**White bipedal humanoid robot for greeting visitors**

**Who and why**
- Museums, showrooms and schools order one robot each, with their own gestures and speech. It stands by the entrance, looks at people, talks, waves and offers a hand.
- 10 a year.

**What it must do**
- 32 driven axes in all, including five separately closing fingers on each hand
- Turn its head 50° each way and nod 20° each way; see, hear and speak
- Wave with a hand above its head; lift an arm from hanging to level within 2 s
- Carry 0.1 kg in each hand, with the arm level forwards or sideways for 10 s
- Stand unsupported on a flat floor with both arms held out in front
- Dip at least 30 mm at the knees, feet flat
- Walking is not required. It lifts a foot only while hanging.

**Size and mass**
- 1.35 to 1.65 m tall
- Passes an 800 mm doorway with its arms down
- At most 16 kg

**What it must fit**
- It is set up, moved and parked hanging at its back from the customer's wheeled stand, by one snap hook of 10 mm bar.
- It carries its own battery, under 100 Wh so that it can fly, and charges without being opened.

**Safety and surroundings**
- Dry indoor rooms, 10 to 30 °C
- One press from behind takes power off every joint, while the computer keeps running. Releasing the stop must not start any movement.
- Visitors' fingers are kept out of the neck, arm and leg joints.
- No loose wires above the hips

**Making and service**
- The maker is a small robot workshop. No moulds or press tools can be made for this product, and one person assembles it with hand tools.
- Joint electronics and fuses are reached by undoing no more than six screws.

# The design

**Where to spend 32 axes**

Ten axes go to the fingers and two to the neck, which leaves twenty for the limbs. I give each arm five (shoulder pitch, shoulder roll, upper arm yaw, elbow, wrist) and each leg five (hip roll, hip pitch, thigh yaw, knee, ankle pitch). That leaves no waist joint and no ankle roll.

Ankle roll would matter mainly for standing on one leg, and the hips couldn't hold that anyway. On a mass budget of 12.5 kg, everything but the standing leg weighs 10.3 kg and acts about 0.12 m inside the hip roll axis: 10.3 × 9.81 × 0.12 = 12 N m, against the 7.6 N m that I can rate there. The brief lifts feet only on the hook, so I build the legs' 1.7° spread into the feet and leave ankle roll out.

I set the height at 1,500 mm, the shoulder axes 271 mm from the middle, the hips at 648 mm and the knees at 329 mm.

**Getting a knee out of a small servo**

The dip sets the knee. With thigh and shin each leaning 20°, the hip drops (320 + 286) × (1 − cos 20°) = 37 mm. Each knee then carries about 50 N at 0.11 m, which is 5.5 N m.

A 43 × 32 × 32.5 mm servo stalls at 7.9 N m on 12 V, so at 7.3 N m on an 11.1 V pack. I rate it at a third of that, 2.4 N m, so direct drive fails. A spur pair of 15:48 gives 7.3 × 3.2 × 0.97 = 22.7 N m peak and 7.6 N m rated.

More ratio would help the arms too, but the servo turns only 280°. The elbow needs 110°, which allows 2.54:1 at most, so it gets 18:45. The shoulder roll needs 90° and gets 16:47. All three pairs add up to 63 teeth of module 1, so they share one centre distance of 31.5 mm and nearly the same carrier.

The leg pinion's tooth force is 7.3 / 0.0075 = 970 N. Over 8 mm of face at module 1 that is 121 MPa before the tooth form raises it, and printed nylon holds about 48 MPa. These gears are therefore hardened 42CrMo4, hobbed. That force would also bend the servo's shaft, so each pinion has a 10 mm journal running in its own 6800 bearing beyond the teeth.

**Shells that are the bones**

I could hang cosmetic covers on a metal skeleton, or let the covers carry the load. A thigh tube 100 mm across with a 3 mm wall has a section modulus of 21,500 mm³, so 22.7 N m stresses it by about 1 MPa. At the lower ends of the shin's slots, 89 mm across, it is 1.7 MPa; the screwed joints have yet to be worked out. The shell wins in pelvis, lower thigh and shin. Upper thigh, upper arm and forearm have frames inside, and their shells only cover them.

With no moulds and ten sets a year, most shells and frames are PA12 sintered from powder. A few plain pieces are PETG filament prints. Sintered faces are too rough for gear centres, so the carriers' bearing seats and servo holes are milled. Nylon grows away from a pressed ring as it warms, so outer rings are bonded in seats 0.1 mm oversize on the diameter. The pinion's seat is 0.4 mm oversize and its epoxy sets with the pinion in place, which lines the bearing up with the servo's shaft.

The torso is different, because the whole robot hangs from it. A 20 × 20 × 2 mm aluminium spine runs from the pelvis to a crossbeam at shoulder height. One M5 bolt clamps both to a turned post, which carries an M8 eye bolt with a 20 mm opening.

**An arm that turns 180° with its wires inside**

Waving overhead asks for −30 to 150° of shoulder pitch. At 16:48 that is 540° at the servo, far beyond its travel. I use a version without end stops and read the joint with a potentiometer geared 48:32. It turns 270° of its 300°, and printed stops catch the arm 4° beyond its range.

Nine servo leads must cross this joint. Outside the shoulder they would break the rule on loose wires, so the wheel and hub are hollow. Their 17 mm bore passes a power plug 15.5 mm across its corners, and the leads go through one by one.

**Fingers pulled from the forearm**

Five standard servos side by side need 100 mm, and the palm is 85 mm wide. They sit in the forearm instead, 22 mm apart, each winding a line on a 23 mm spool. Steel conduits with PTFE liners lead the lines through the hollow wrist, and an elastic cord opens each finger.

One newton metre at the spool is 87 N. I count on 60% arriving, at a lever of 8 mm. Less the cord's pull, that leaves 0.37 N m peak at the knuckle and 0.09 N m rated, or 1.7 N at the end of a 56 mm bone. At the fingertip, 124 mm out, it is 0.76 N. Whether that grips the brief's 0.1 kg has to be worked out from friction, then tested.

**Cloth over the joints**

Rigid covers would need overlapping shells at every joint. Stretch knit follows neck, shoulder, elbow, knee and ankle, and peels off for service. The hips move about two axes close together, and are still open, their knit cuffs not yet drawn, with the leg looms looping over them.

**Power, and taking it away**

If everything stalls, eighteen large servos draw 18 × 4.6 = 83 A, and the 6 V converter adds 30 × 6 / 11.1 = 16 A before its losses. The pack's protection allows 120 A, but those losses can take the sum past the servos' 100 A fuse, so its blowing time has to be checked. The cells hold 11.1 × 5 = 55.5 Wh.

The stop button on the back opens the coil circuit of a 120 A relay that feeds both servo rails. A timer in that circuit drops out at each stop, and closes the relay again only after a separate start button has been held for 4 s. The computer's converter sits ahead of the relay and stays on. Two 16-channel boards make exactly 32 outputs, with a fuse for each servo. A bleeder resets their control chips during a stop, so they wake with outputs off and the computer starts the servos one at a time.

I fit no brakes. Without power the robot sags, so it has to be on its hook before it is switched off. A stop pressed off the hook lets it fold to the floor. That could bring 14.4 kg down on a child, so among visitors a line down from the wheeled stand, locked behind it, must stay hooked in the eye throughout, with only the slack that the 37 mm dip takes. The brief uses the stand only for set-up, moving and parking, so the buyer must be asked to accept this condition of use; until the answer is in, the hazard stays open. Before release, the jerk of a catch has to be tested on eye and stand.

**Putting it together**

Legs go on the pelvis first, with their leads drawn up through it. Spine, abdomen, battery and board tray follow. The chest, with both shoulder drives and the wired back panel, is lowered over them. Arms, neck and head come next, then the plugs and the chest cover. Each servo's lead runs unbroken to its board, and each limb's loom is tied at the hip link or in the shoulder drum.

**Against the brief**

- **Axes:** met, 32, with five driven fingers a hand.
- **Head:** met, 60° each way (50° asked) and 25° of nod (20° asked). Two cameras, a microphone and a speaker are in the head.
- **Wave and speed:** met on paper. At 150° the wrist is 1,099 + 572 × cos 30° = 1,594 mm up, above the head, and 90° at 60°/s takes 1.5 s of the 2 s, plus the time to get up to speed. The servo's specification must still ask for the 180°/s this needs.
- **Level arm with 0.1 kg:** to be tested. My budget gives about 5 N m, but the pieces as drawn are heavier and ask an estimated 7.05 N m. Shoulder pitch is rated 7.09 and roll 6.94, so a sideways hold is slightly over its continuous rating. The peak of 20.8 N m covers the load, but ten seconds' heat has to be tested; if it is too much, the arm must get lighter.
- **Standing with both arms out:** to be tested. Two arms at 7.05 N m on 141 N of weight shift the balance 100 mm forward. The toes are 162 mm ahead of the ankles. Each ankle, knee and hip pitch then holds about 7 N m, close to its rated 7.6.
- **Dip:** met, 37 mm against 30 mm, at the ankles' 20° limit. At 14.4 kg each knee then holds 5.5 × 14.4 / 12.5 = 6.3 N m, still under its 7.6. Beyond about 45° of knee bend the knees pass their rating, so deeper bends are short holds.
- **Height and doorway:** met, 1,500 mm tall (1,350 to 1,650 mm) and about 660 mm wide (800 mm door) with the arms straight down and the thumbs turned forward.
- **Mass:** 12.5 kg is the budget and the pieces add up to about 14.4 kg. Both are under 16 kg, but cables and glue come on top; to be added up and weighed.
- **Hook:** its 10 mm bar fits the eye's 20 mm. The bolt is pulled sideways, which its 140 kg axial rating doesn't cover, so it needs a proof load. The robot's weight lies roughly 98 mm ahead of the eye and 390 mm below it, so it hangs leaning forward by about 14°.
- **Battery and charging:** met, 55.5 Wh of under 100 Wh, with a charge socket on the back. Running time is to be tested.
- **Stop:** cutting the power is met by the circuit. For about two seconds after a stop the rails' capacitors aren't empty and the control chips still have their outputs on, so a release alone mustn't close the relay. It stays open until the start button has been held for 4 s, twice what the capacitors take. Restart is so met on paper, and to be tested.
- **Fingers kept out:** missed at the hips, which are open. They need a knit cuff from hip collar to thigh, over the looms. Its cut has to be worked out, and whether it follows both axes and keeps a probe out is to be tested. The other joints lie behind cloth or close shells, whose gaps are to be tested with a probe.
- **Wires:** met; only the hip loops show.
- **Access:** met for boards and fuses, four screws. Relay, start timer and converters sit behind the tray, whose two bolts make six; whether the looms let it come forward is to be tested. The thigh yaw's driver, inside its servo, is behind more than six; the buyer must say whether drivers count.
- **Making:** no moulds or press tools. The hinge axles are a light press, so one person needs a hand press or clamp; to be tried.
- **Surroundings:** suited to dry rooms only, as the body is unsealed. Servo heat at 30 °C is to be tested.

The model doesn't yet have the knit cuffs at the hips.

Three limits stay with the design. Hip pitch and roll together bring the thigh to the hip collar, so the controller must cut pitch from 60° to 35° as roll grows. The computer reads no joint angles. The thumb's conduit bends most, and about 40% of its line's pull is lost.

design.py (build123d, millimetres) builds the pieces and their assembly, and ends with product, the parts list, where each made piece names the folder of its shop programs. Its other words: bodies: what moves as one, the first standing still; joins: how the copies of a body hold; joints: a tree, each at 0 in the pose drawn; couples: gears, screws, belts and cables; cables: drawn only; order: each copy with the way it comes from, and how far; show: about six seconds of the product at work; slings: cloth or cord fast to two bodies; yearly: how many are made in a year; spec: the ratings, loads, sizes and flows of such a product; drives: what moves each axis; tools: tool points with their payload; balances: it walks, flies, swims or balances. Part 1 of 5:

FILE: design.py
"""Slim printed humanoid: 32 servo axes under white shells and black cloth sleeves."""

import math
from collections import defaultdict
from functools import cache

from build123d import *


# ---------------------------------------------------------------- skeleton
HEIGHT = 1500
HIP_X, HIP_Z = 92, 648  # hip roll axis
THIGH_OUT = 43  # from the hip roll axis out to the leg's centre line
THIGH, SHIN = 320, 286  # hip to knee, knee to ankle
SHOULDER_X, SHOULDER_Z = 271, 1099  # where shoulder pitch and roll cross
UPPER_ARM, FOREARM = 254, 318  # shoulder to elbow, elbow to the top of the palm
TILT_Z = 1238  # neck pitch axis

LEG_SPREAD, ELBOW_BEND = 1.7, 15
ARM_SPREAD, ARM_SWING, ARM_TURN = {1: 7.8, -1: 7.8}, {1: 4, -1: -5}, {1: 30, -1: 14}
WRIST_TURN = {1: 48, -1: 30}
FINGER_CURL = {1: (10, 9, 9, 8, 22), -1: (4, 4, 6, 12, 4)}  # index to little finger, then thumb
ANKLE_Z = HIP_Z + THIGH_OUT * math.sin(math.radians(LEG_SPREAD)) - (THIGH + SHIN) * math.cos(math.radians(LEG_SPREAD))

# ---------------------------------------------------------------- walls, fits and screws
WALL, LIGHT_WALL, ARM_WALL, HAND_WALL, CLOTH = 3, 2.2, 1.8, 1.6, 1
SLIP = 0.2  # a side, between printed pieces
LEAD_IN = 0.5
M3_CLEAR, M4_CLEAR, M5_CLEAR = 3.4, 4.5, 5.5
M3_SINK, M4_SINK, FLUSH_SINK = 6.8, 9.0, 6.0  # countersinks
SMALL_PILOT, SMALL_CLEAR, BIG_PILOT, BIG_CLEAR = 2.3, 3.3, 2.7, 4.0  # thread-forming screws 2.9 and 3.5
BOARD_PILOT = 1.7  # thread-forming screws 2.2
SMALL_PIN, SMALL_PIN_L = 3, 16  # spring pins of the fingers and the shoulder hubs

# ---------------------------------------------------------------- bought units
BIG_L, BIG_W, BIG_H, BIG_AXIS, BIG_HOLES = 43, 32, 32.5, 16, 21.5  # large servo
BIG_STALL, BIG_LEAD = 7.9 * 11.1 / 12, (23, 0, -32.5)  # 7.9 N m on 12 V, less on the 11.1 V pack
NECK_D, NECK_H = 8, 5  # its output shaft below the spline
SPLINE_D, SPLINE_ROOT, SPLINE_TEETH, SPLINE_PLAY = 5.9, 5.3, 25, 0.06  # 25T servo spline
HORN_D, HORN_T, HORN_PCD, HORN_GRIP = 20, 4, 14, 6.5  # 25T aluminium disc horn, 4 x M3
STD_L, STD_W, STD_UP, STD_DOWN, STD_AXIS = 40.4, 20, 10, 26.7, 10.1  # standard servo
STD_EARS, STD_EAR_T, STD_HORN, STD_LEAD, STD_GROMMET = 54.5, 2.5, 17.5, (11.9, 0, -22.7), 4.4
STD_HOLES = [(-34.85, -5), (14.65, 5), (-34.85, 5), (14.65, -5)]
BEARINGS = {"608": (8, 12.5, 22, 7), "6800": (10, 12.9, 19, 5), "6900": (10, 13.8, 22, 6), "6902": (15, 19.2, 28, 7),
            "6805": (25, 28.8, 37, 7), "6806": (30, 34.2, 42, 7)}  # ball bearings: bore, inner ring, outside, width
B608, B6800, B6900, B6902, B6805, B6806 = BEARINGS.values()
BEARING_W, FLOAT = 7, 0.1  # in a clamped pair the housing's shoulders stand FLOAT closer than the spacer is long
BOND, BEDDING = 0.1, 0.4  # on a seat's diameter: nylon grows off a pressed ring, so every outer ring is bonded with toughened epoxy.
#   A bearing on a servo's own shaft has the wider bed, and the epoxy sets with that shaft in it, so that the two are in line.
SPIGOT_D, SPIGOT_PLAY = 8, 0.06  # milled spigots and sockets between a servo's plate and its wheel's housing
LOOM_D, TIE_W, TIE_T, TIE_BAR = 6.5, 2.5, 1, 3  # a cable tie holds a sleeved loom on the bar of a saddle
BATTERY, LEAD_D = (145, 48, 26), 1.5

# ---------------------------------------------------------------- geared hinge
MODULE, GEAR_W, BACKLASH = 1, 8, 0.05  # off each gear
CENTRES = 31.5
PAIRS = {"Leg": (15, 48, 0.3), "Shoulder": (16, 47, 0.2), "Elbow": (18, 45, 0)}  # pinion, wheel, profile shift
PINION_JOURNAL, PINION_POCKET, PINION_WAY = 7, 7.4, 20.6  # the journal runs in a 6800 bearing
WHEEL_PCD, WHEEL_HUB_D, WHEEL_HUB, WHEEL_PIN = 23, 12, 1, 4
WHEEL_WEB, WHEEL_BOSS_D, WHEEL_RIM, WHEEL_FILLET, WHEEL_EYE, WHEEL_EYE_R, WHEEL_ROOM = 4, 15, 4.5, 1, 6, 14.5, 25.5  # the rim counts from the pitch circle
CHEEK_IN, CHEEK_OUT, CHEEK_R, CHEEK_SWING = 23.5, 31.5, 17, 110
CARRIER_BACK, SERVO_FACE, CARRIER_FRONT = -22.5, 10.5, 14.5
BRIDGE_IN, BRIDGE_OUT, BRIDGE_R, BRIDGE_LIP = CHEEK_IN + 0.8, CHEEK_IN + PINION_JOURNAL, 15.5, 1.2  # carries the pinion's bearing, behind a lip
CARRIER_BOSS_R, CARRIER_RIB, CARRIER_VENT, CARRIER_VENTS = 15, (27.5, -14), 8, [(-3, -27), (-3, -45)]  # the rib's reach and its front; x and z of the vents
CARRIERS = {"Hinge": ("608", 22, -4), "Hip": ("6900", 22, -4), "Arm": ("608", 19.5, 8.5)}  # bearings, half width, end of the cable notch
CARRIER_SPACERS, SPACER_WEB, SPACER_ROOM = {"608": "Hinge", "6900": "Hip"}, 3, 0.5  # a web holds the spacer in line for the axle; the room is on each side
FLANGE_TOP, FLANGE_Z, FLANGE_D, FLANGE_HALF = -61, -66, 68, 18
FLANGE_HOLES, FLANGE_PEGS, PEG_D = [(u, v) for u in (-9, 9) for v in (-26, 26)], [(0, -26), (0, 26)], 4.8
AXLE_D, AXLE_L, AXLE_SCREW_L, END_PLAY = 8, 51.5, 60, 0.4  # a hollow axle, clamped to a captive washer by an M4 screw through it
AXLE_HOLE, AXLE_SINK, NUT_POCKET, AXLE_HEAD = 8.05, 7, 7.3, 1  # the countersunk head stands AXLE_HEAD out of the axle
FORK_AXLE, AXLE_WASHER = CHEEK_IN - AXLE_L, (4.3, 12, 0, 1)
HIP_AXLE_L, HIP_HEAD_D, HIP_HEAD, HIP_TAP = CHEEK_IN - CARRIER_BACK + END_PLAY, 13, 2, 13  # solid, for the one-sided hip pitch
WHEELS = {"Leg": ("Leg", 8.02), "Hip": ("Leg", 9.98), "Shoulder": ("Shoulder", 8.02), "Elbow": ("Elbow", 8.02)}  # pair, bore: the hip's axle is pressed in
STUB_D, STUB_FLANGE_D, STUB_FLANGE = 7.98, 19, 1.5  # the pivot stub opposite a servo's horn; 8 f7, it slides into its 608 by hand

# ---------------------------------------------------------------- yaw unit of thigh and upper arm
YAW_FACE, YAW_PLATE, YAW_DECK, YAW_END = -100.5, -104.5, -114.5, -132  # below the hinge above it
YAW_TEETH, YAW_SPAN, YAW_NOSE_D = 35, 25, 35  # the wheel meshes with a shoulder pinion
YAW_OFFSET = MODULE * (YAW_TEETH + PAIRS["Shoulder"][0]) / 2
YAW_BEARINGS = (YAW_DECK - BEARING_W, YAW_DECK - BEARING_W - YAW_SPAN)
YAW_HOUSING_D, YAW_SCREW_R, YAW_CABLE_R, CABLE_HOLE, POST_D, POST_PILOT = 87, 33, 34, 14, 11, 1.5
SPINDLE_FLANGE_D, SPINDLE_FLANGE, SPINDLE_PCD, SPINDLE_BORE, SPINDLE_BORE_L = 33, 6, 25, 9, 18
SPINDLE_HEX, SPINDLE_TAP, SPINDLE_WASHER, YAW_EYE, YAW_EYE_R = 12, 13, (5.3, 15, 0, 1.2), 5, 10.7
YAW_FLOOR = YAW_BEARINGS[1] - 1 - SPINDLE_FLANGE  # the turning link's face
HUB_GRIP, SHELL_SCREW_Z, YAW_EAR = 6, -109, -113.5
ARM_DROP = 6  # the arm's yaw unit hangs this much lower, so that its servo's plug and lead have 15 under the roll servo

# ---------------------------------------------------------------- legs
THIGH_D, THIGH_TOP, THIGH_SEAM = 100, 5, -126.5
BEAD_RISE, THIGH_BEAD, SHIN_BEAD = 0.8, 10, 5  # the shells end in a low bead above their seams
THIGH_NOTCH = ((-5, 5), (-50, -58))  # the slanted opening toward the pelvis
PITCH_OUT = 18  # the hip pitch carrier sits this far outside the leg's centre line
HIP_TIE = (20, 27.5, 25.5)  # on the hip link's front cheek, where the collar and the pitch wheel never meet
KNEE_R, KNEE_TOP, KNEE_LEDGE, KNEE_SPIGOT, KNEE_SCREWS = 60, 37, 4, 22, (0, 60, 120, 180)
KNEE_BRACE, KNEE_ROOT = 26, 3  # the wheel's cheek spreads at this angle to the spigot's wall, and has a fillet at its root
KNEE_SLOT, GUSSET_EDGE, GUSSET_Z = (-122, -45, 32), 26, (45, -80)  # the carrier's way, and the cloth over it
SHIN_RIM, SHIN_SEAM, SHIN_BLEND = -9, -116, 500
UPPER_SHIN = [(63.5, SHIN_RIM), (60, -60), (53.5, SHIN_SEAM)]  # radius, z
LOWER_SHIN = [(53.5, SHIN_SEAM), (50, -165), (43, -215), (39, -263)]
TONGUE_W, TONGUE_TOP = 74, 34
SHIN_SLOTS = (24, 2.2, -135, -205)  # count, width, top, bottom
FOOT_W, FOOT_TOE, FOOT_HEEL, FOOT_TOP, FOOT_R, SOLE = 126, -162, 134, 22, 26, 1.5
FOOT_BLOCK_W, FOOT_BLOCK_L, FOOT_BLOCK_TOP, FOOT_BLEND = 68, 156, 8, 5  # its top is above the ankle axis
TROUGH_FLOOR, FOOT_DIP = -20.5, (50, 63, -17.5)  # floor, ends and lowered sides stay 25 from the shin's rim over the ankle's range
SHIN_HEM, GAITER_HEM = 5, -15  # the gaiter lies on a neck under the shin's rim, and round the block down to here

# ---------------------------------------------------------------- pelvis and torso
STEM_D, COLLAR_D, BRANCH_DROP = 102, 104, 30
BRANCH_END, COLLAR_END = 34, 0  # from the hip roll axis, along the branch
CROTCH_BLEND, HIP_BLEND, BAND_W, BAND_RISE = 40, 20, 24, 1  # a flat band runs down stem and branches
COLLAR_RIBS, RIB_W, RIB_RISE = range(15, 166, 25), 3, 1.2
SEAM_W, SEAM_DEPTH, CHEST_SEAM = 1, 0.5, 1050
WAIST_Z, CHEST_Z, CHEST_TOP, CHEST_BREAK = 780, 943, 1166, 1035
CHEST_HALF, CHEST_LOW_HALF, CHEST_EDGE = 154, 142, 8
CHEST_DEPTH = 160
COVER_TOP, COVER_HALVES = 1156, (145, 135)
COVER_SCREWS = [(s * x, z) for x, z in ((136, 1142), (129, 970)) for s in (-1, 1)]
COVER_BOSS, INSERT_HOLE = 8, 4  # for M3 heat-set inserts; these holes and the cover's are drilled from one jig
COVER_RIBS, COVER_RIB = ((-114, -38, 38, 114), (966, 1050, 1134)), 6  # x and z, height
ABDOMEN = [(780, 108, 108, 53), (795, 110, 109, 53), (812, 119, 112, 54), (833, 148, 120, 54), (858, 204, 133, 50),
           (885, 256, 147, 38), (914, 280, 157, 20), (943, 284, 160, 8)]  # z, width, depth, corner radius
WAIST_SCREW_R, RIM_SCREW_X, RIM_SCREW_Z, LUG_W, LUG_IN = 44, 110, 952, 12, 64
LUG_PLAY = 0.5  # to the left and right of each lug in the chest's floor, since two wide prints shrink differently
TUBE, TUBE_WALL, SPINE_Y, SPINE_Z, BEAM_Z, BEAM_HALF = 20, 2, 22, (750, 1115), 1100, 95  # 20 x 20 x 2 tube
SOCKET_BOLTS, TRAY_BOLTS, BEAM_BOLTS = (795, 820), (1022, 1075), (-80, 0, 80)
HOIST_D, EYE_BOLT = 16, (8, 13, 20, 6, 36, 20)  # DIN 580 M8: thread, its length, collar, its height, ring outside and inside
BATTERY_Y, BATTERY_Z, CRADLE_SCREW_X, BATTERY_ROOM = -24, 890, 81, 1.5  # the room is on each side
PAD_SIZE, PAD_T, PAD_FITTED, PAD_Y = (130, 24, 3), 10, 7, -34  # soft foam, squeezed 30%, takes the pack's 2 of tolerance and 2.6 of swelling
STRIP_SIZE, STRIP_T = (40, 10, 2), 2  # foam on each wall of the pocket, squeezed 25%
CLAMP_T, CLAMP_WALL, CLAMP_H = 4, 2, 14  # a channel with thick ends
TRAY_Y, TRAY_HALF, TRAY_Z, TRAY_BOSS = 9, 90, (950, 1112), 6
TRAY_WINDOWS = [(-51, 1064, 56, 74), (51, 1086, 56, 30), (-47, 983, 40, 36), (51, 986, 24, 40)]  # x, z, width, height
BOARD_W, BOARD_H, BOARD_T, BOARD_HOLES = 72, 96, 1.6, (64, 88)
BOARD_AT = (51, 1062)
SOCKET_X, SOCKET_TOP, SOCKET_PITCH = (-28, -15, 15, 28), 31, 14.5  # 16 servo sockets in four columns, each with its fuse
TERMINAL_X, TERMINAL_Y, LOGIC_AT = 16, -42, (0, 42)
MODULES = {  # x, z, side of the tray (-1 front), turn, pitch of its screws
    "Computer": (-26, 981, -1, 180, (58, 49)), "Inertial sensor": (0, 1044, -1, 0, (15, 0)), "Fuse holder": (58, 970, -1, 0, (46, 0)),
    "Servo fuse block": (19, 982, -1, 90, (50, 0)), "Panel socket": (101, 1000, -1, 90, (24, 0)),
    "Servo converter": (-52, 985, 1, 0, (54, 44)), "Relay": (48, 980, 1, 0, (46, 0)), "Logic converter": (50, 1035, 1, 0, (40, 0)),
    "Start timer": (50, 1062, 1, 0, (40, 0))}
TRAY_TAB, TRAY_TIES = (36, 34), (1030, 1060, 1090)  # the tab carries the panel socket, in full view of the chest's opening
USB_SHELL, USB_GRIP, USB_DEPTH = (12, 4.5, 12), (16, 8, 19, 9), 9  # USB-A: the shell, the grip and its strain relief, the depth in a port
USB_FACE, USB_PORTS, USB_PINCH = 54, [(y, z) for y in (19, 1) for z in (5.2, 13.5)], 0.05
PANEL_PLUG, PANEL_SHROUD, PANEL_LATCH = (13.8, 9.6, 20), (1, 10, -12), (3.4, 0.7, 5)  # Mini-Fit, 6 poles: the plug; its socket's wall, mouth and rear; the barb's width, rise and level
PANEL = {"Stop button": (60, 1040, 16), "Start button": (100, 1040, 12), "Main switch": (-60, 1050, 12), "Charge socket": (-100, 1000, 8)}  # x, z, bush

# ---------------------------------------------------------------- shoulders and arms
DISC_D, DISC_END, DISC_IN = 112, 172, 150
DISC_SPIGOT_D, DISC_LOBE_D, DISC_PLATE, DISC_BOSS, DISC_PILOT = 50, 25, 3, 6, 2
DISC_WAY, DISC_WAY_BOSS, DISC_FLOAT = 8, 15, 0.5  # the way for the pinion's washer and screw, its boss, and the end room of the pinion's bearing
DISC_SCREWS = [(y, z) for y in (-33, 33) for z in (-20, 20)]
HUB_BORE, HUB_PCD, HUB_CLEAR, HUB_FLANGE, WHEEL_SPIGOT = 17, 24, 3.2, 3, 2  # the bore passes a JST VH plug, 15.5 across its corners
PITCH_WHEEL, FEEDBACK_TEETH, GUIDE_RING = 48, 32, 4  # the loom turns over a rounded nylon ring before it enters the wheel
PITCH_CENTRES = MODULE * (PITCH_WHEEL + PAIRS["Shoulder"][0]) / 2
PITCH_RANGE, STOP_BEYOND, STOP_LUG = (-30, 150), 4, ((42, 52), 5, 164.5)  # hard stops lie 6 degrees inside the potentiometer's travel
DRUM_TIE = Pos(-66, 0, -19)  # in the drum
PITCH_GEARS, BRACKET_FACE = 140, 135
DRUM_D, DRUM_IN, CAP_END, CAP_EDGE, CAP_UNDER, CAP_ROUND, DRUM_WALL = 118, -96, 36, -31, 16, 22, 2
DRUM_RIB_T, DRUM_RIB_H, DRUM_COLLAR = 4, 15, (34, 44)  # the end wall's ribs, and bore and outside of the collar that joins them
DRUM_BULKHEAD, DRUM_WINDOW = -58, (72, -4)  # it keeps the drum's open end round; diameter and level of its window for loom and driver
DRUM_WEB, DRUM_HAUNCH, DRUM_DECK = 25, 12, 34  # the webs' lower edge, the haunch from there to each cheek, and the deck over the loom's loop
DRUM_VENT, DRUM_VENTS = 6, [(-34, 40), (0, 46), (34, 40)]  # let the powder out from over the deck
ARM_D, ARM_SHELL = 94, (-67, -186)
ARM_SLOTS = (24, 2.6, -115, -162)
SHOULDER_SLEEVE = [(-66.5, 87, 87, 43), (-61, 87, 87, 43), (-46, 81, 83, 38), (-31, 70, 76, 26), (-16, 59, 68, 14), (-1, 54, 63.1, 6), (19, 54, 63.1, 6)]
HEM_OUT, HEM_T, HEM_LAP, HEM_SIZE = 59, 3, 8, (114, 101, 49)  # the plates that spread the elbow sleeve
FOREARM_SHELL, BULGE_BLEND = [(48, -69), (47, -184), (60, -230), (37.5, -276), (37.5, -305)], 52
FOREARM_SLOTS = (20, 2.8, -188, -258)
HATCH_HALF, HATCH_LAP, FOREARM_SCREWS = 54, 4, (204, 336)  # the back of the shell comes off, for the spools
BED_Y, BED_T, BED_HALF, BED_FIRST, BED_PITCH = 2, 7, 35, -104, 22
SPOOL_D, SPOOL_FLANGE, LINE_D, CORD_D = 23, 26, 0.7, 1.5
CONDUIT_D, CONDUIT_SEAT, LINER_HOLE = 2.2, (2.6, 4), 1.6  # a tendon's conduit, its seat's width and depth, and the hole for its liner
CONDUIT_X = (-29, 26.5, -25.3, 12, -15.5)  # the seats in the bulkhead, index finger to thumb
RAIL_T, RAIL_Y, BULKHEAD = 2, -22.5, (-206.5, -212)
WRIST_SERVO, WRIST_TEETH, WRIST_RING, WRIST_SCREW_Z = (10, 24, -231), 13, (-284, -304), -296
WRIST_MODULE, WRIST_BACKLASH, RING_OPEN = 2, 0.3, (28, 90, 152)
WRIST_SCREWS, WRIST_BEARINGS, WRIST_SPIGOT_D = (0, 180, 270), (-290, -316), 59
WRIST_COLLAR_D = 70
TENDON_BORE, STEM_TOP, STEM_SCREW_R = 8, 60, 7.6  # the palm's stem
JOURNALS = {"Wrist": (22, B6805[0], 56.5), "Neck": (25, B6806[0], 8)}  # bore, outside, length

# ---------------------------------------------------------------- hands: x out of the palm, y across it, fingers down
PALM_W, PALM_FRONT, PALM_SEAM, PALM_BACK, PALM_L = 85, 14, -37, -48, 143
PALM_SLOPE = (-22, -16)  # the back of the hand falls from this x to this z
KNUCKLE_Z, FINGER_Y, THUMB_AT, THUMB_RISE = -128, (30, 10, -10, -30), (36, 28, -30), 14
FINGER_T, FINGER_W, FINGER_R, FORK_GAP, JOINT_GAP = 22, 18, 6, 9, 12
BONE, SHORT_BONE, LINK_END, TIP_END = 56, 42, -19, -68
TIP_SCREW = (0, 6.9, -25)
LINE_X, LINE_HOLE, LINE_MOUTH, CORD_HOLE, LINE_TAKE, TONGUE_R = 8, 2, 3.6, 2.2, 33.5, 6.5
LINE_YIELD, CORD_PULL = 0.6, 5.6  # the share of a spool's pull that reaches the thumb (a finger gets more), and the return cord's pull when curled, N
THUMB_WINDOW, THUMB_ROOT = (-8, -53, -9, 8), 28  # in the palm's shell: its back edge, bottom, top and radius; the root's length
BONE_HOLE, TIP_HOLE = 3, (2, -48)
PALM_SCREWS = [(34, -82), (-34, -82), (-34, -30)]

# ---------------------------------------------------------------- neck and head
PAN_SERVO_Z, NECK_CABLE = CHEST_TOP - 18.5, (0, -36)
PLUG_HOLE = 18  # in the head's floor and the chest's roof: passes a moulded USB-A plug beside the other leads
TILT_SERVO_X, TILT_CHEEK = 10.1, 27.6
NECK_SLEEVE = [(z, d, d, d / 2 - 1) for z, d in ((CHEST_TOP, 106), (1172, 106), (1176, 105.6), (1185, 102), (1197, 95), (1210, 97), (1224, 90), (1238, 84), (1251, 82), (1264, 88), (1275, 93), (1282, 94), (1288, 94))]
HEAD_HALF, JAW_Z, JAW_R, CHIN_HALF, CHIN_R, HEAD_FLOOR = 99, 1338, 70, 65, 14, 1288
HEAD_FRONT, HEAD_SEAM, HEAD_BACK = -65, 42, 65
EYE_X0, EYE_Z, EYE_D, EYE_OUT, EYE_DOME = 50, 1450, 34, 14, 8
HEAD_SCREWS = [(s * x, z) for x, z in ((92, 1493), (92, 1366)) for s in (-1, 1)]
HEAD_CLEAR = 3.8  # wide for M3, so that the screws find their inserts across the whole head
HEAD_PLATE_T, HEAD_PLATE_SCREWS, HEAD_CABLE = 6, [(x, y) for x in (-20, 20) for y in (-30, 30)], (0, -26)
CAMERA_Y, CAMERA_HOLES, CARRIER_SCREWS = -52, 28, (-16, 16)
SPEAKER_Z, SPEAKER_D, MIC_Z = 1400, 50, 1320

ADD, CUT, KEEP = Mode.ADD, Mode.SUBTRACT, Mode.INTERSECT
UP, DOWN = (0, 0, 1), (0, 0, -1)


# ================================================================ features
def polar(radius, angles):
    return [(radius * math.cos(math.radians(a)), radius * math.sin(math.radians(a))) for a in angles]


def corners(width, height):
    return sorted({(x * width / 2, y * height / 2) for x in (-1, 1) for y in (-1, 1)})


def mirrored(points):
    return [*points, *[(-x, z) for x, z in reversed(points)]]


def block(x, y, z, mode=ADD, at=Location()):
    """A box between two values on each axis."""
    with Locations(at * Pos(sum(x) / 2, sum(y) / 2, sum(z) / 2)):
        Box(abs(x[1] - x[0]), abs(y[1] - y[0]), abs(z[1] - z[0]), mode=mode)


def rods(d, spots, way, length, mode=ADD, at=Location()):
    """Round bosses that run from the spots along way."""
    with Locations(*[at * Plane(p, z_dir=way).location for p in spots]):
        Cylinder(d / 2, length, align=(Align.CENTER, Align.CENTER, Align.MIN), mode=mode)


def holes(d, spots, way, depth, sink=0, at=Location()):
    """Holes from the spots along way, countersunk at 90 degrees to the diameter sink."""
    rods(d, spots, way, depth, CUT, at)
    if sink:
        with Locations(*[at * Plane(p, z_dir=way).location for p in spots]):
            Cone(sink / 2, d / 2, (sink - d) / 2, align=(Align.CENTER, Align.CENTER, Align.MIN), mode=CUT)


def seat(bearing, spot, way, deeper=0, play=BOND, at=Location()):
    """A ball bearing's seat with its lead-in."""
    holes(bearing[2] + play, [spot], way, bearing[3] + deeper, bearing[2] + play + 2 * LEAD_IN, at)


def prism(outline, plane, start, end, mode=ADD, radius=0):
    """A polygon on the plane, extruded between two offsets."""
    with BuildSketch(plane.offset(start)) as sketch:
        with BuildLine():
            Polyline(*outline, close=True)
        make_face()
        if radius:
            fillet(sketch.vertices(), radius)
    extrude(sketch.sketch, amount=end - start, dir=plane.z_dir, mode=mode)


def slab(width, depth, radius, plane, thickness, mode=ADD):
    """A rounded rectangle on the plane, extruded along its normal."""
    with BuildSketch(plane) as sketch:
        RectangleRounded(width, depth, radius)
    extrude(sketch.sketch, amount=thickness, mode=mode)


def turned(outline, mode=ADD):
    """An outline of (radius, z) revolved about z."""
    with BuildSketch(Plane.XZ) as sketch:
        with BuildLine():
            Polyline(*outline, close=True)
        make_face()
    revolve(sketch.sketch, Axis.Z, mode=mode)


def flowing(rows, blend, wall=0, mode=ADD):
    """A body of revolution along rows of (radius, z), blended at each bend, less a wall."""
    line = [(r - wall, z) for r, z in rows]
    with BuildSketch(Plane.XZ) as sketch:
        with BuildLine():
            FilletPolyline(*line, radius=blend)
            Polyline(line[-1], (0, line[-1][1]), (0, line[0][1]), line[0])
        make_face()
    revolve(sketch.sketch, Axis.Z, mode=mode)


def lofted(rows, mode=ADD):
    """A smooth body through rows of (z, width, depth, corner radius)."""
    sections = []
    for z, width, depth, radius in rows:
        with BuildSketch(Plane.XY.offset(z)) as sketch:
            RectangleRounded(width, depth, radius)
        sections.append(sketch.sketch)
    loft(sections, mode=mode)


def vents(count, width, top, bottom, inner):
    """A ring of upright slots with round ends."""
    with BuildPart() as cutter:
        with BuildSketch(Plane.YZ.offset(inner)):
            with Locations((0, (top + bottom) / 2)):
                SlotOverall(top - bottom, width, rotation=90)
        extrude(amount=30)
    with PolarLocations(0, count, start_angle=180 / count):
        add(cutter.part, mode=CUT)


def side_holes(d, radius, z, angles, depth, sink=0):
    """Holes toward the axis, from a round face of that radius."""
    for x, y in polar(1, angles):
        holes(d, [((radius + 0.5) * x, (radius + 0.5) * y, z)], (-x, -y, 0), depth + 0.5, sink and sink + 1.1)


def tie_saddle(at, foot):
    """A post under a loom, with a slot that leaves a bar for the tie."""
    r = LOOM_D / 2
    with BuildPart() as saddle:
        block((-5, 5), (-r, r), (-r - foot, -r))
        block((-TIE_W / 2 - 0.5, TIE_W / 2 + 0.5), (-r, r), (-r - TIE_BAR - TIE_T - 1, -r - TIE_BAR), CUT)
        fillet(saddle.edges().filter_by(Axis.X).group_by(Axis.Z)[-2], 1)
    add(at * saddle.part)


def hexagon(flats):
    return polar(flats / math.sqrt(3), range(0, 360, 60))


def gear_face(teeth, shift=0, backlash=BACKLASH, module=MODULE):
    """Involute teeth at 20 degrees, one of them on +x."""
    pressure, pitch = math.radians(20), module * teeth / 2
    base, tip, root = pitch * math.cos(pressure), pitch + module * (1 + shift), pitch - module * (1.25 - shift)
    involute = lambda a: math.tan(a) - a
    thick = module * (math.pi / 2 + 2 * shift * math.tan(pressure)) - backlash
    half = lambda r: thick / (2 * pitch) + involute(pressure) - involute(math.acos(min(base / r, 1)))
    low, step, edges = max(base, root + 0.3), 2 * math.pi / teeth, []
    foot = min(half(low) + 0.15 / root, 0.46 * step)
    for k in range(teeth):
        at = lambda r, a: Vector(r * math.cos(k * step + a), r * math.sin(k * step + a))
        for s in (-1, 1):
            edges.append(Edge.make_line(at(root, s * foot), at(low, s * half(low))))
            edges.append(Edge.make_three_point_arc(*[at(r, s * half(r)) for r in (low, (low + tip) / 2, tip)]))
        edges.append(Edge.make_three_point_arc(at(tip, -half(tip)), at(tip, 0), at(tip, half(tip))))
        edges.append(Edge.make_line(at(root, foot), at(root, step - foot)))
    face = Face(Wire(edges))
    return face if face.normal_at().Z > 0 else -face


def spline_outline(play=0):
    count = 2 * SPLINE_TEETH
    return [polar(((SPLINE_D, SPLINE_ROOT)[k % 2] + play) / 2, [360 * k / count])[0] for k in range(count)]


def on(spots, z):
    return [(x, y, z) for x, y in spots]


SQUARE, DIAGONAL, THREE = (0, 90, 180, 270), (45, 135, 225, 315), (90, 210, 330)
BIG_SCREWS, HORN_SCREWS = corners(BIG_HOLES, BIG_HOLES), polar(HORN_PCD / 2, SQUARE)
HUB_SCREWS, HUB_PINS = polar(HUB_PCD / 2, (54, 90, 126, 234, 270, 306)), polar(HUB_PCD / 2, (18, 162, 198, 342))
WHEEL_SCREWS, WHEEL_PINS, WHEEL_EYES = polar(WHEEL_PCD / 2, THREE), polar(WHEEL_PCD / 2, (30, 150, 270)), polar(WHEEL_EYE_R, range(0, 360, 60))
SPINDLE_SCREWS, YAW_EYES = polar(SPINDLE_PCD / 2, DIAGONAL), polar(YAW_EYE_R, range(30, 360, 60))
ALONG_X = Plane.YZ.location  # turns z onto x, x onto y and y onto z
FLIP = Rot(180, 0, 0)


# ================================================================ bought parts
@cache
def make_button_screw(d, length):
    head, high, key = {3: (5.7, 1.65, 2), 4: (7.6, 2.2, 2.5), 5: (9.5, 2.75, 3)}[d]  # ISO 7380
    with BuildPart() as screw:
        turned([(0, -length), (0.39 * d, -length), (d / 2, 0.12 * d - length), (d / 2, 0), (head / 2, 0), (head / 2, 0.15 * high),
                (0.42 * head, 0.55 * high), (0.24 * head, high), (0, high)])
        prism(hexagon(key), Plane.XY, 0.35 * high, high, CUT)
    return screw.part


@cache
def make_sunk_screw(d, length, head):
    with BuildPart() as screw:
        turned([(0, -length), (0.4 * d, -length), (d / 2, 0.1 * d - length), (d / 2, (d - head) / 2), (head / 2, 0), (0, 0)])
        prism(polar(0.37 * d, range(0, 360, 60)), Plane.XY, -0.4 * d, 0, CUT)
    return screw.part


@cache
def make_tapping_screw(d, length):
    head, high = 1.9 * d, 0.83 * d
    with BuildPart() as screw:
        turned([(0, -length), (0.1 * d, -length), (d / 2, 0.8 * d - length), (d / 2, 0), (head / 2, 0), (head / 2, 0.55 * high), (0.33 * head, high), (0, high)])
        block((-0.5 * d, 0.5 * d), (-0.1 * d, 0.1 * d), (0.4 * high, high), CUT)
        block((-0.1 * d, 0.1 * d), (-0.5 * d, 0.5 * d), (0.4 * high, high), CUT)
    return screw.part


@cache
def make_ring(bore, outside, low, high):
    """A washer, a threaded insert or a bearing's inner ring."""
    with BuildPart() as ring:
        turned([(bore / 2, low), (outside / 2, low), (outside / 2, high), (bore / 2, high)])
    return ring.part


@cache
def make_outer_ring(bearing):
    """A ball bearing's outer ring with balls and shields."""
    r0, r1, width = bearing[1] / 2 + 0.25, bearing[2] / 2, bearing[3]
    with BuildPart() as ring:
        turned([(r0, 0), (r1 - 0.3, 0), (r1, 0.3), (r1, width - 0.3), (r1 - 0.3, width), (r0, width)])
    return ring.part


def make_inner_ring(bearing):
    return make_ring(bearing[0], bearing[1], 0, bearing[3])


@cache
def make_nut(d, flats, high, collar=0):
    with BuildPart() as nut:
        prism(hexagon(flats), Plane.XY, 0, high)
        if collar:
            rods(0.92 * flats, [(0, 0, high)], UP, collar)
        holes(d, [(0, 0, 0)], UP, high + collar)
    return nut.part


@cache
def make_spring_pin(d, length, wall):
    """Slotted, and drawn as driven in."""
    with BuildPart() as pin:
        with Locations((0, 0, -length / 2)):
            Cylinder(d / 2, length)
            chamfer(pin.edges().filter_by(GeomType.CIRCLE), 0.2 * d, 0.5 * wall)
            Cylinder(d / 2 - wall, length, mode=CUT)
        with Locations((0, -d / 2, -length / 2)):
            Box(0.12 * d, d, length, mode=CUT)
    return pin.part


@cache
def make_eye_bolt():
    d, length, collar, high, outside, inside = EYE_BOLT
    wire = (outside - inside) / 2
    with BuildPart() as bolt:
        turned([(0, -length), (0.4 * d, -length), (d / 2, 0.1 * d - length), (d / 2, 0), (collar / 2, 0), (collar / 2, 0.45 * high), (0.28 * wire, high), (0, high)])
        with Locations(Location((0, 0, outside / 2), (90, 0, 0))):
            Torus((outside - wire) / 2, wire / 2)
    return bolt.part


@cache
def make_cable_tie():
    """Closed round a loom, which runs along x, and the bar under it."""
    r, middle = LOOM_D / 2, Plane.YZ.shift_origin((0, 0, -TIE_BAR / 2)).offset(-TIE_W / 2)
    with BuildPart() as tie:
        slab(LOOM_D + 2 * TIE_T, LOOM_D + TIE_BAR + 2 * TIE_T, 1 + TIE_T, middle, TIE_W)
        slab(LOOM_D, LOOM_D + TIE_BAR, 1, middle, TIE_W, CUT)
        block((-2.3, 2.3), (r + 0.2, r + 3.8), (-2.5, 2.5))
    return tie.part


@cache
def make_large_servo():
    with BuildPart() as case:
        slab(BIG_L, BIG_W, 2, Plane((BIG_L / 2 - BIG_AXIS, 0, -BIG_H)), BIG_H)
        holes(3, on(BIG_SCREWS, 0), DOWN, 6)
        holes(NECK_D + 0.2, [(0, 0, 0)], DOWN, 4)
    return case.part


@cache
def make_spline_output():
    top = NECK_H + GEAR_W - 0.2
    with BuildPart() as output:
        rods(NECK_D, [(0, 0, -4)], UP, 4 + NECK_H)
        prism(spline_outline(), Plane.XY, NECK_H, top)
        holes(3, [(0, 0, top)], DOWN, 9)
    return output.part


@cache
def make_horn_output(shaft, low, top):
    """A servo's output shaft with its disc horn."""
    with BuildPart() as output:
        rods(shaft, [(0, 0, low)], UP, top - low)
        rods(HORN_D, [(0, 0, top)], DOWN, HORN_T)
        holes(3, on(HORN_SCREWS, top), DOWN, HORN_T)
    return output.part


@cache
def make_standard_servo():
    middle = STD_AXIS - STD_L / 2
    with BuildPart() as case:
        slab(STD_L, STD_W, 1, Plane((middle, 0, -STD_DOWN)), STD_DOWN + STD_UP)
        slab(STD_EARS, STD_W, 1.6, Plane((middle, 0, 0)), STD_EAR_T)
        holes(4.4, on(STD_HOLES, 0), UP, STD_EAR_T)
        block((STD_AXIS, STD_LEAD[0]), (-STD_GROMMET / 2, STD_GROMMET / 2), (STD_LEAD[2] - 2, STD_LEAD[2] + 2))
        rods(13, [(0, 0, STD_UP)], UP, 1.6)
        holes(SPLINE_D + 0.2, [(0, 0, STD_UP + 1.6)], DOWN, 2)
    return case.part


@cache
def make_potentiometer():
    with BuildPart() as pot:
        rods(17, [(0, 0, 0)], DOWN, 9)
        rods(7, [(0, 0, 0)], UP, 4.5)
        block((8, 13), (-7, 7), (-4, -2.5))
        holes(6.1, [(0, 0, 4.5)], DOWN, 8)
    return pot.part


@cache
def make_potentiometer_shaft():
    with BuildPart() as shaft:
        rods(6, [(0, 0, -3.5)], UP, 16.5)
        block((1.5, 4), (-4, 4), (5, 13), CUT)
    return shaft.part


@cache
def make_battery():
    with BuildPart() as pack:
        Box(*BATTERY, align=(Align.CENTER, Align.CENTER, Align.MIN))
        fillet(pack.edges().filter_by(Axis.X), 3)
    return pack.part


@cache
def make_module(name):
    """A bought board or electrical unit, lying on z = 0 with its screws about the origin."""
    plate, parts = {
        "Computer": (((-32.5, 52.5), (-28, 28)), [((34, USB_FACE), (-26, -10), 13.5), ((37, USB_FACE), (-6, 8), 15), ((37, USB_FACE), (12, 26), 15),
                                                  ((-25, 25), (22, 27), 8.5), ((-12, 6), (-8, 10), 8), ((-25, -17), (-28, -21), 3.2)]),
        "Inertial sensor": (((-10.5, 10.5), (-4, 12)), [((-2, 2), (0, 4), 1), ((-10, 10), (9, 11.5), 6)]),
        "Logic converter": (((-23, 23), (-12, 12)), [((-6, 6), (-6, 6), 7), ((-16, -9), (-10, 10), 10), ((9, 16), (-10, 10), 10)]),
        "Servo converter": (((-30, 30), (-26, 26)), [((-22, 22), (-26, -16), 18), ((-22, 22), (16, 26), 18), ((-10, 10), (-10, 10), 14),
                                                     ((-30, -22), (-10, 10), 11), ((22, 30), (-10, 10), 11)]),
        "Relay": (((-27, 27), (-8, 8)), [((-16, 16), (-16, 16), 28)]),
        "Start timer": (((-23, 23), (-12, 12)), [((-10, 9), (-8, 8), 15.5), ((-16, -11), (-10, 10), 10), ((11, 16), (-10, 10), 10)]),
        "Fuse holder": (((-27, 27), (-7, 7)), [((-17, 17), (-17, 17), 14), ((-15, 15), (-15, -4), 20), ((-14, -2), (0, 4), 22), ((2, 14), (0, 4), 22)]),
        "Servo fuse block": (((-28, 28), (-5, 5)), [((-21, 21), (-10.5, 10.5), 14), *[((x - 2.5, x + 2.5), (-9.5, 9.5), 26) for x in (-9, 3, 15)]]),
    }[name]
    with BuildPart() as unit:
        block(*plate, (0, BOARD_T))
        for x, y, high in parts:
            block(x, y, (0, BOARD_T + high))
        holes(2.7, on(corners(*MODULES[name][-1]), 0), UP, BOARD_T)
        for at in usb_places() if name == "Computer" else ():
            slab(USB_SHELL[0], USB_SHELL[1] - USB_PINCH, 0.5, Plane(at), USB_SHELL[2], CUT)
    return unit.part


def usb_places():
    """The plugs in the computer's four ports, which face the chest's side with 60 free before them."""
    return [Plane((USB_FACE + USB_SHELL[2] - USB_DEPTH, y, z), x_dir=(0, 1, 0), z_dir=(-1, 0, 0)).location for y, z in USB_PORTS]


@cache
def make_usb_plug():
    wide, high, long, relief = USB_GRIP
    with BuildPart() as plug:
        slab(*USB_SHELL[:2], 0.5, Plane.XY, USB_SHELL[2])
        slab(wide, high, 2.4, Plane.XY.offset(-long), long)
        turned([(0, -long), (2.6, -long), (1.8, -long - relief), (0, -long - relief)])
    return plug.part


@cache
def make_panel_socket():
    """Screwed by its flange; its leads leave behind the tray."""
    (wide, thick, _), (wall, mouth, rear), (barb, rise, level), pitch = PANEL_PLUG, PANEL_SHROUD, PANEL_LATCH, MODULES["Panel socket"][-1]
    side = thick / 2 + wall
    with BuildPart() as socket:
        slab(pitch[0] + 6, 2 * side, 2, Plane.XY, BOARD_T)
        block((-wide / 2 - wall, wide / 2 + wall), (-side, side), (rear, mouth))
        block((-wide / 2 - 0.1, wide / 2 + 0.1), (-thick / 2 - 0.1, thick / 2 + 0.1), (wall, mouth), CUT)
        prism([(side, level), (side + rise, level), (side, mouth - 1)], Plane.YZ, -barb / 2, barb / 2)
        holes(2.7, on(corners(*pitch), 0), UP, BOARD_T)
    return socket.part


@cache
def make_panel_plug():
    """With its thumb latch, in the socket's coordinates."""
    (wide, thick, long), (wall, _, _), (barb, rise, level) = PANEL_PLUG, PANEL_SHROUD, PANEL_LATCH
    hook, arm, top = thick / 2 + wall + 0.1, thick / 2 + wall + rise + 0.2, wall + long
    with BuildPart() as plug:
        block((-wide / 2, wide / 2), (-thick / 2, thick / 2), (wall, top))
        prism([(0, top - 2), (arm, top - 2), (arm, level - 0.1), (hook, level - 0.1), (arm, level - 2.5), (arm + 1, level - 2.5), (arm + 1, top), (0, top)], Plane.YZ, -barb / 2, barb / 2)
    return plug.part


@cache
def make_panel_part(name):
    """A control with a threaded bush; the panel's outer face is z = 0."""
    r = PANEL[name][2] / 2
    outline = {
        "Stop button": [(0, -28), (7, -28), (7, -11), (r, -11), (r, 0), (10.5, 0), (10.5, 6), (7, 6), (7, 11), (16, 11), (16, 16), (11, 20), (0, 20)],
        "Start button": [(0, -22), (5.2, -22), (5.2, -10), (r, -10), (r, 0), (8, 0), (8, 2), (4.5, 2), (4.5, 5), (0, 5)],
        "Main switch": [(0, -24), (5.2, -24), (5.2, -10), (r, -10), (r, 0), (9, 0), (9, 2), (5, 3), (2, 5), (3, 18), (0, 18)],
        "Charge socket": [(0, -13), (3.2, -13), (3.2, -8), (r, -8), (r, 0), (5, 0), (5, 2), (2.8, 2), (2.8, -7), (0, -7)],
    }[name]
    with BuildPart() as part:
        turned(outline)
    return part.part


@cache
def make_camera():
    with BuildPart() as camera:
        slab(32, 32, 2, Plane.XY, BOARD_T)
        block((-8, 8), (-8, 8), (BOARD_T, 7))
        turned([(0, 7), (7, 7), (7, 22), (5, 22), (3, 23), (0, 23)])
        holes(2.4, on(corners(CAMERA_HOLES, CAMERA_HOLES), 0), UP, BOARD_T)
    return camera.part


@cache
def make_speaker():
    r = SPEAKER_D / 2
    with BuildPart() as speaker:
        turned([(0, 5), (8, 5), (r - 3, 0), (r, 0), (r, 3), (12, 10), (12, 17), (0, 17)])
    return speaker.part


@cache
def make_microphone():
    with BuildPart() as microphone:
        Cylinder(4.85, 4.5, align=(Align.CENTER, Align.CENTER, Align.MIN))
    return microphone.part


# ================================================================ gears and turned pieces
PINION_OUTLINE = [(B6800[0] / 2 + 0.7, GEAR_W), (B6800[0] / 2, GEAR_W + 0.7), (B6800[0] / 2, GEAR_W + PINION_JOURNAL - LEAD_IN), (B6800[0] / 2 - LEAD_IN, GEAR_W + PINION_JOURNAL)]
PINION_BEARING = NECK_H + GEAR_W + PINION_JOURNAL - B6800[3]  # from the servo's face


@cache
def make_pinion(pair):
    teeth, _, shift = PAIRS[pair]
    with BuildPart() as pinion:
        extrude(gear_face(teeth, shift), amount=GEAR_W)
        turned([(0, GEAR_W), *PINION_OUTLINE, (0, GEAR_W + PINION_JOURNAL)])
        holes(PINION_POCKET, [(0, 0, GEAR_W)], UP, PINION_JOURNAL)
        prism(spline_outline(SPLINE_PLAY), Plane.XY, 0, GEAR_W, CUT)  # 25T servo spline
    return pinion.part


def wheel_recess(kind):
    """Its outer radius."""
    return MODULE * PAIRS[WHEELS[kind][0]][1] / 2 - WHEEL_RIM


def wheel_hub(kind):
    return round(WHEELS[kind][1]) + WHEEL_HUB_D - AXLE_D


@cache
def make_wheel(kind):
    """Lies with z = 0 on its cheek; the hub bears on the bearing's inner ring."""
    pair, bore = WHEELS[kind]
    (_, teeth, shift), boss, rim = PAIRS[pair], WHEEL_BOSS_D / 2, wheel_recess(kind)
    with BuildPart() as wheel:
        extrude(gear_face(teeth, -shift), amount=GEAR_W)
        rods(wheel_hub(kind), [(0, 0, GEAR_W)], UP, WHEEL_HUB)
        with BuildSketch(Plane.XZ) as recess:
            with Locations(((boss + rim) / 2, GEAR_W)):
                RectangleRounded(rim - boss, 2 * (GEAR_W - WHEEL_WEB), WHEEL_FILLET)
        revolve(recess.sketch, Axis.Z, mode=CUT)
        holes(bore, [(0, 0, 0)], UP, GEAR_W + WHEEL_HUB)
        holes(4, on(WHEEL_SCREWS, 0), UP, GEAR_W)
        holes(WHEEL_PIN, on(WHEEL_PINS, 0), UP, GEAR_W)
        holes(WHEEL_EYE, on(WHEEL_EYES, 0), UP, GEAR_W)
    return wheel.part


PITCH_SHIFT, YAW_HUB_D = PAIRS["Shoulder"][2], 19
HOLLOW_FACE = DISC_IN - PITCH_GEARS  # bears on the inner ring; the spigot beyond it centres the wheel in that ring
HOLLOW_HUB = [(B6806[0] / 2 - LEAD_IN, HOLLOW_FACE + WHEEL_SPIGOT), (B6806[0] / 2, HOLLOW_FACE + WHEEL_SPIGOT - LEAD_IN), (B6806[0] / 2, HOLLOW_FACE),
              (B6806[1] / 2, HOLLOW_FACE), (B6806[1] / 2, GEAR_W + 1), (B6806[1] / 2 + 1, GEAR_W)]  # eased for the quench

@cache
def make_hollow_wheel():
    high = HOLLOW_HUB[0][1]
    with BuildPart() as wheel:
        extrude(gear_face(PITCH_WHEEL, -PITCH_SHIFT), amount=GEAR_W)
        turned([(0, high), *HOLLOW_HUB, (0, GEAR_W)])
        holes(HUB_BORE, [(0, 0, 0)], UP, high, HUB_BORE + 2 * LEAD_IN)
        holes(HUB_CLEAR, on(HUB_SCREWS, 0), UP, high)
        holes(SMALL_PIN, on(HUB_PINS, 0), UP, high)
    return wheel.part


@cache
def make_yaw_wheel():
    with BuildPart() as wheel:
        extrude(gear_face(YAW_TEETH, -PITCH_SHIFT), amount=GEAR_W)
        rods(YAW_HUB_D, [(0, 0, GEAR_W)], UP, WHEEL_HUB)
        prism(hexagon(SPINDLE_HEX), Plane.XY, 0, GEAR_W + WHEEL_HUB, CUT)
        holes(YAW_EYE, on(YAW_EYES, 0), UP, GEAR_W + WHEEL_HUB)
    return wheel.part


SPINDLE_NECK, SPINDLE_PLAY = YAW_DECK - YAW_FLOOR - 0.3, 0.03  # journal and hexagon end short, so that the screw clamps wheel, inner rings and spacer
SPINDLE_L = SPINDLE_NECK + GEAR_W + WHEEL_HUB
SPINDLE_OUTLINE = [(SPINDLE_FLANGE_D / 2, 0), (SPINDLE_FLANGE_D / 2, SPINDLE_FLANGE), (YAW_HUB_D / 2, SPINDLE_FLANGE), (YAW_HUB_D / 2, SPINDLE_FLANGE + 1),
                   (B6902[0] / 2, SPINDLE_FLANGE + 1), (B6902[0] / 2, SPINDLE_NECK - LEAD_IN), (B6902[0] / 2 - LEAD_IN, SPINDLE_NECK)]


@cache
def make_yaw_spindle():
    with BuildPart() as spindle:
        turned([(0, 0), *SPINDLE_OUTLINE, (0, SPINDLE_NECK)])
        prism(hexagon(SPINDLE_HEX - SPINDLE_PLAY), Plane.XY, SPINDLE_NECK, SPINDLE_L)
        holes(SPINDLE_BORE, [(0, 0, 0)], UP, SPINDLE_BORE_L)  # takes the link's pilot
        holes(4.2, [(0, 0, 0)], UP, SPINDLE_L)
        holes(5, [(0, 0, SPINDLE_L)], DOWN, SPINDLE_TAP)
        holes(4, on(SPINDLE_SCREWS, 0), UP, SPINDLE_FLANGE)
    return spindle.part


SHOULDER_HUB_L = DISC_END + HUB_FLANGE - DISC_IN - WHEEL_SPIGOT - 0.2
HUB_OUTLINE = [(B6806[1] / 2, 0), (B6806[1] / 2, HUB_FLANGE), (B6806[0] / 2, HUB_FLANGE), (B6806[0] / 2, SHOULDER_HUB_L - LEAD_IN), (B6806[0] / 2 - LEAD_IN, SHOULDER_HUB_L)]


@cache
def make_shoulder_hub():
    with BuildPart() as hub:
        turned([(HUB_BORE / 2, 0), *HUB_OUTLINE, (HUB_BORE / 2, SHOULDER_HUB_L)])
        holes(3, on(HUB_SCREWS, 0), UP, SHOULDER_HUB_L)
        holes(SMALL_PIN, on(HUB_PINS, 0), UP, SHOULDER_HUB_L)
    return hub.part


SPACERS = {"Yaw": (15.5, 19, YAW_SPAN - BEARING_W), "Shoulder": (30.5, 34, DISC_END - DISC_IN - 2 * BEARING_W),  # bore, outside, length
           "Hinge": (8.5, 11, CARRIER_FRONT - CARRIER_BACK - 2 * B608[3]), "Hip": (10.5, 13, CARRIER_FRONT - CARRIER_BACK - 2 * B6900[3])}


def make_spacer(kind):
    """Between two inner rings, so that the force of screws or press goes past the balls."""
    bore, outside, length = SPACERS[kind]
    return make_ring(bore, outside, 0, length)


HIP_AXLE_OUTLINE = [(HIP_HEAD_D / 2, -HIP_HEAD), (HIP_HEAD_D / 2, 0), (B6900[0] / 2 + END_PLAY, 0), (B6900[0] / 2, END_PLAY),
                    (B6900[0] / 2, HIP_AXLE_L - LEAD_IN), (B6900[0] / 2 - LEAD_IN, HIP_AXLE_L)]


@cache
def make_hip_axle():
    with BuildPart() as axle:
        turned([(0, -HIP_HEAD), *HIP_AXLE_OUTLINE, (0, HIP_AXLE_L)])
        holes(4, [(0, 0, HIP_AXLE_L)], DOWN, HIP_TAP)
        holes(3.3, [(0, 0, HIP_AXLE_L)], DOWN, HIP_TAP + 3)
    return axle.part


HOIST_L, HOIST_TAP = CHEST_DEPTH / 2 - SPINE_Y - 1.5 * TUBE, 15


@cache
def make_hoist_post():
    """The nut of the bolt through spine and beam, and the seat of the eye bolt."""
    with BuildPart() as post:
        rods(HOIST_D, [(0, 0, 0)], UP, HOIST_L)
        holes(5, [(0, 0, 0)], UP, HOIST_L)
        holes(6.8, [(0, 0, HOIST_L)], DOWN, HOIST_TAP + 2)
        holes(EYE_BOLT[0], [(0, 0, HOIST_L)], DOWN, HOIST_TAP)
    return post.part


AXLE_OUTLINE = [(AXLE_D / 2, 0), (AXLE_D / 2, AXLE_L - LEAD_IN), (AXLE_D / 2 - LEAD_IN, AXLE_L)]  # js5, a light press in the bearings
STUB_L, STUB_SCREWS = HORN_GRIP + 1 + BEARING_W, HORN_SCREWS[::2]
STUB_OUTLINE = [(STUB_FLANGE_D / 2, -STUB_FLANGE), (STUB_FLANGE_D / 2, 0), (STUB_D / 2, 0), (STUB_D / 2, STUB_L - LEAD_IN), (STUB_D / 2 - LEAD_IN, STUB_L)]


@cache
def make_hinge_axle():
    with BuildPart() as axle:
        turned([(0, 0), *AXLE_OUTLINE, (0, AXLE_L)])
        holes(M4_CLEAR, [(0, 0, 0)], UP, AXLE_L, AXLE_SINK)
    return axle.part


@cache
def make_pivot_stub():
    with BuildPart() as stub:
        turned([(0, -STUB_FLANGE), *STUB_OUTLINE, (0, STUB_L)])
        holes(2.4, on(STUB_SCREWS, 0), DOWN, STUB_FLANGE)
    return stub.part


def journal_outline(kind):
    _, outside, length = JOURNALS[kind]
    return [(outside / 2, 0), (outside / 2, length - LEAD_IN), (outside / 2 - LEAD_IN, length)]


@cache
def make_journal(kind):
    """A turned sleeve, bonded on a printed stem, that gives a bearing a true seat."""
    bore, _, length = JOURNALS[kind]
    with BuildPart() as journal:
        turned([(bore / 2, 0), *journal_outline(kind), (bore / 2, length)])
    return journal.part


# ================================================================ the geared hinge: x is its axis, the servo hangs below
HINGE_SERVO = Plane((SERVO_FACE, 0, -CENTRES), x_dir=DOWN, z_dir=(1, 0, 0)).location
HINGE_WHEEL = Plane((CHEEK_IN, 0, 0), x_dir=(0, -1, 0), z_dir=(-1, 0, 0)).location


def servo_wall(at):
    """Holes for a large servo's pinion and four countersunk screws, through a wall of 4 mm."""
    holes(PINION_WAY, [(0, 0, 0)], UP, 4, at=at)
    holes(M3_CLEAR, on(BIG_SCREWS, 4), DOWN, 4, M3_SINK, at)


def cheeks(at, reach):
    """The two cheeks of a hinge's fork, which run up to reach."""
    for low, high in ((CHEEK_IN, CHEEK_OUT), (-CHEEK_OUT, -CHEEK_IN)):
        rods(2 * CHEEK_R, [(low, 0, 0)], (1, 0, 0), high - low, at=at)
        block((low, high), (-CHEEK_R, CHEEK_R), (0, reach), at=at)


WASHER_PLACE = Plane((CHEEK_IN, 0, 0), z_dir=(1, 0, 0)).location


def wheel_holes(at, reach=0):
    """The wheel's three countersunk screws and three pins, with reach of free way outside, and the bed of the axle's washer."""
    wheel, outside = at * HINGE_WHEEL, CHEEK_IN - CHEEK_OUT
    holes(M4_CLEAR, on(WHEEL_SCREWS, outside), UP, -outside, M4_SINK, wheel)
    holes(WHEEL_PIN, on(WHEEL_PINS, outside), UP, -outside, at=wheel)
    if reach:
        holes(M4_SINK, on(WHEEL_SCREWS, outside), DOWN, reach, at=wheel)
        holes(WHEEL_PIN + 1, on(WHEEL_PINS, outside), DOWN, reach, at=wheel)
    holes(AXLE_WASHER[1] + 2 * SLIP, [(0, 0, 0)], UP, AXLE_WASHER[3], at=at * WASHER_PLACE)


def fork_holes(at, reach=0):
    rods(WHEEL_HUB_D, [(-CHEEK_IN, 0, 0)], (1, 0, 0), CHEEK_IN + CARRIER_BACK - END_PLAY, at=at)
    holes(M4_SINK + 0.5, [(FORK_AXLE - LEAD_IN, 0, 0)], (-1, 0, 0), CHEEK_OUT + FORK_AXLE + reach, at=at)
    holes(AXLE_HOLE, [(FORK_AXLE - LEAD_IN, 0, 0)], (1, 0, 0), CHEEK_OUT, AXLE_HOLE + 2 * LEAD_IN, at)
    wheel_holes(at, reach)
    prism(hexagon(NUT_POCKET), Plane(at * WASHER_PLACE), 0, CHEEK_OUT - CHEEK_IN + reach, CUT)


def flange_holes(at, depth=10):
    holes(BIG_PILOT, on(FLANGE_HOLES, FLANGE_Z), DOWN, depth, at=at)
    holes(PEG_D + 2 * SLIP, on(FLANGE_PEGS, FLANGE_Z), DOWN, 4, at=at)


def flange_bosses(at):
    """Bosses under a carrier's flange."""
    rods(9, on(FLANGE_HOLES, FLANGE_Z), DOWN, 10, at=at)
    flange_holes(at)


@cache
def make_carrier(kind):
    """A closed box round the servo. The hip roll's takes the hip pitch torque in torsion, so the legs' have thick sides, and the Hinge kind has ribs too."""
    name, half, notch = CARRIERS[kind]
    bearing, r, pocket = BEARINGS[name], CARRIER_BOSS_R, BIG_W / 2 + 0.3
    web, guide = (CARRIER_BACK + CARRIER_FRONT + SPACER_WEB) / 2, SPACERS[CARRIER_SPACERS[name]][1] + 2 * SPACER_ROOM
    apex = -(CHEEK_R + END_PLAY) / math.sin(math.radians(CHEEK_SWING))
    sweep = [(0, apex), *[(y, apex + z) for y, z in polar(40, (90 - CHEEK_SWING, 90, 90 + CHEEK_SWING))]]
    with BuildPart() as carrier:
        block((-FLANGE_HALF, FLANGE_HALF), (-FLANGE_D, FLANGE_D), (FLANGE_Z, FLANGE_TOP))
        rods(FLANGE_D, [(0, 0, FLANGE_Z)], UP, FLANGE_TOP - FLANGE_Z, KEEP)
        rods(PEG_D, on(FLANGE_PEGS, FLANGE_Z), DOWN, 2.5)
        prism([(-r + 1, 0), (-half, -r), (-half, FLANGE_Z), (half, FLANGE_Z), (half, -r), (r - 1, 0)], Plane.YZ, CARRIER_BACK, CARRIER_FRONT)
        if kind == "Hinge":
            prism(mirrored([(CARRIER_RIB[0], FLANGE_Z), (CARRIER_RIB[0], -CENTRES), (half, -r)]), Plane.YZ, CARRIER_BACK, CARRIER_RIB[1])
        rods(2 * r, [(CARRIER_BACK, 0, 0)], (1, 0, 0), CARRIER_FRONT - CARRIER_BACK)
        with BuildPart():  # the bridge carries the pinion's outer end, and keeps fingers out of the mesh
            rods(2 * BRIDGE_R, [(CARRIER_FRONT, 0, -CENTRES)], (1, 0, 0), BRIDGE_OUT - CARRIER_FRONT)
            holes(PINION_WAY, [(CARRIER_FRONT, 0, -CENTRES)], (1, 0, 0), BRIDGE_IN - CARRIER_FRONT)
            holes(2 * WHEEL_ROOM, [(CARRIER_FRONT, 0, 0)], (1, 0, 0), BRIDGE_IN - CARRIER_FRONT)
            prism(sweep, Plane.YZ, CARRIER_FRONT, BRIDGE_OUT, CUT)
            holes(M3_SINK + 0.8, on(BIG_SCREWS, 4), UP, BRIDGE_OUT, at=HINGE_SERVO)
            holes(B6800[2] - 3, [(BRIDGE_IN, 0, -CENTRES)], (1, 0, 0), BRIDGE_OUT)
            seat(B6800, (BRIDGE_IN, 0, -CENTRES), (1, 0, 0), play=BEDDING)
        block((-BIG_AXIS - 0.3, BIG_L - BIG_AXIS + 0.5), (-pocket, pocket), (-BIG_H - 1, 0), CUT, HINGE_SERVO)
        servo_wall(HINGE_SERVO)
        holes(19, [(CARRIER_BACK, 0, 0)], (1, 0, 0), CARRIER_FRONT - CARRIER_BACK)
        rods(bearing[2], [(web, 0, 0)], (-1, 0, 0), SPACER_WEB)
        holes(guide, [(web, 0, 0)], (-1, 0, 0), SPACER_WEB, guide + 2 * LEAD_IN)
        seat(bearing, (CARRIER_BACK, 0, 0), (1, 0, 0), FLOAT)
        seat(bearing, (CARRIER_FRONT, 0, 0), (-1, 0, 0))
        holes(BIG_CLEAR, on(FLANGE_HOLES, FLANGE_Z), UP, FLANGE_TOP - FLANGE_Z)
        block((CARRIER_BACK, notch), (-9, 9), (FLANGE_Z, FLANGE_TOP + 3), CUT)  # cable notch
        holes(CARRIER_VENT, [(x, -half, z) for x, z in CARRIER_VENTS], (0, 1, 0), 2 * half)
    return carrier.part


# ================================================================ the geared yaw unit, under a hinge carrier
YAW_SERVO = Plane((YAW_OFFSET, 0, YAW_FACE), x_dir=(-1, 0, 0), z_dir=DOWN).location
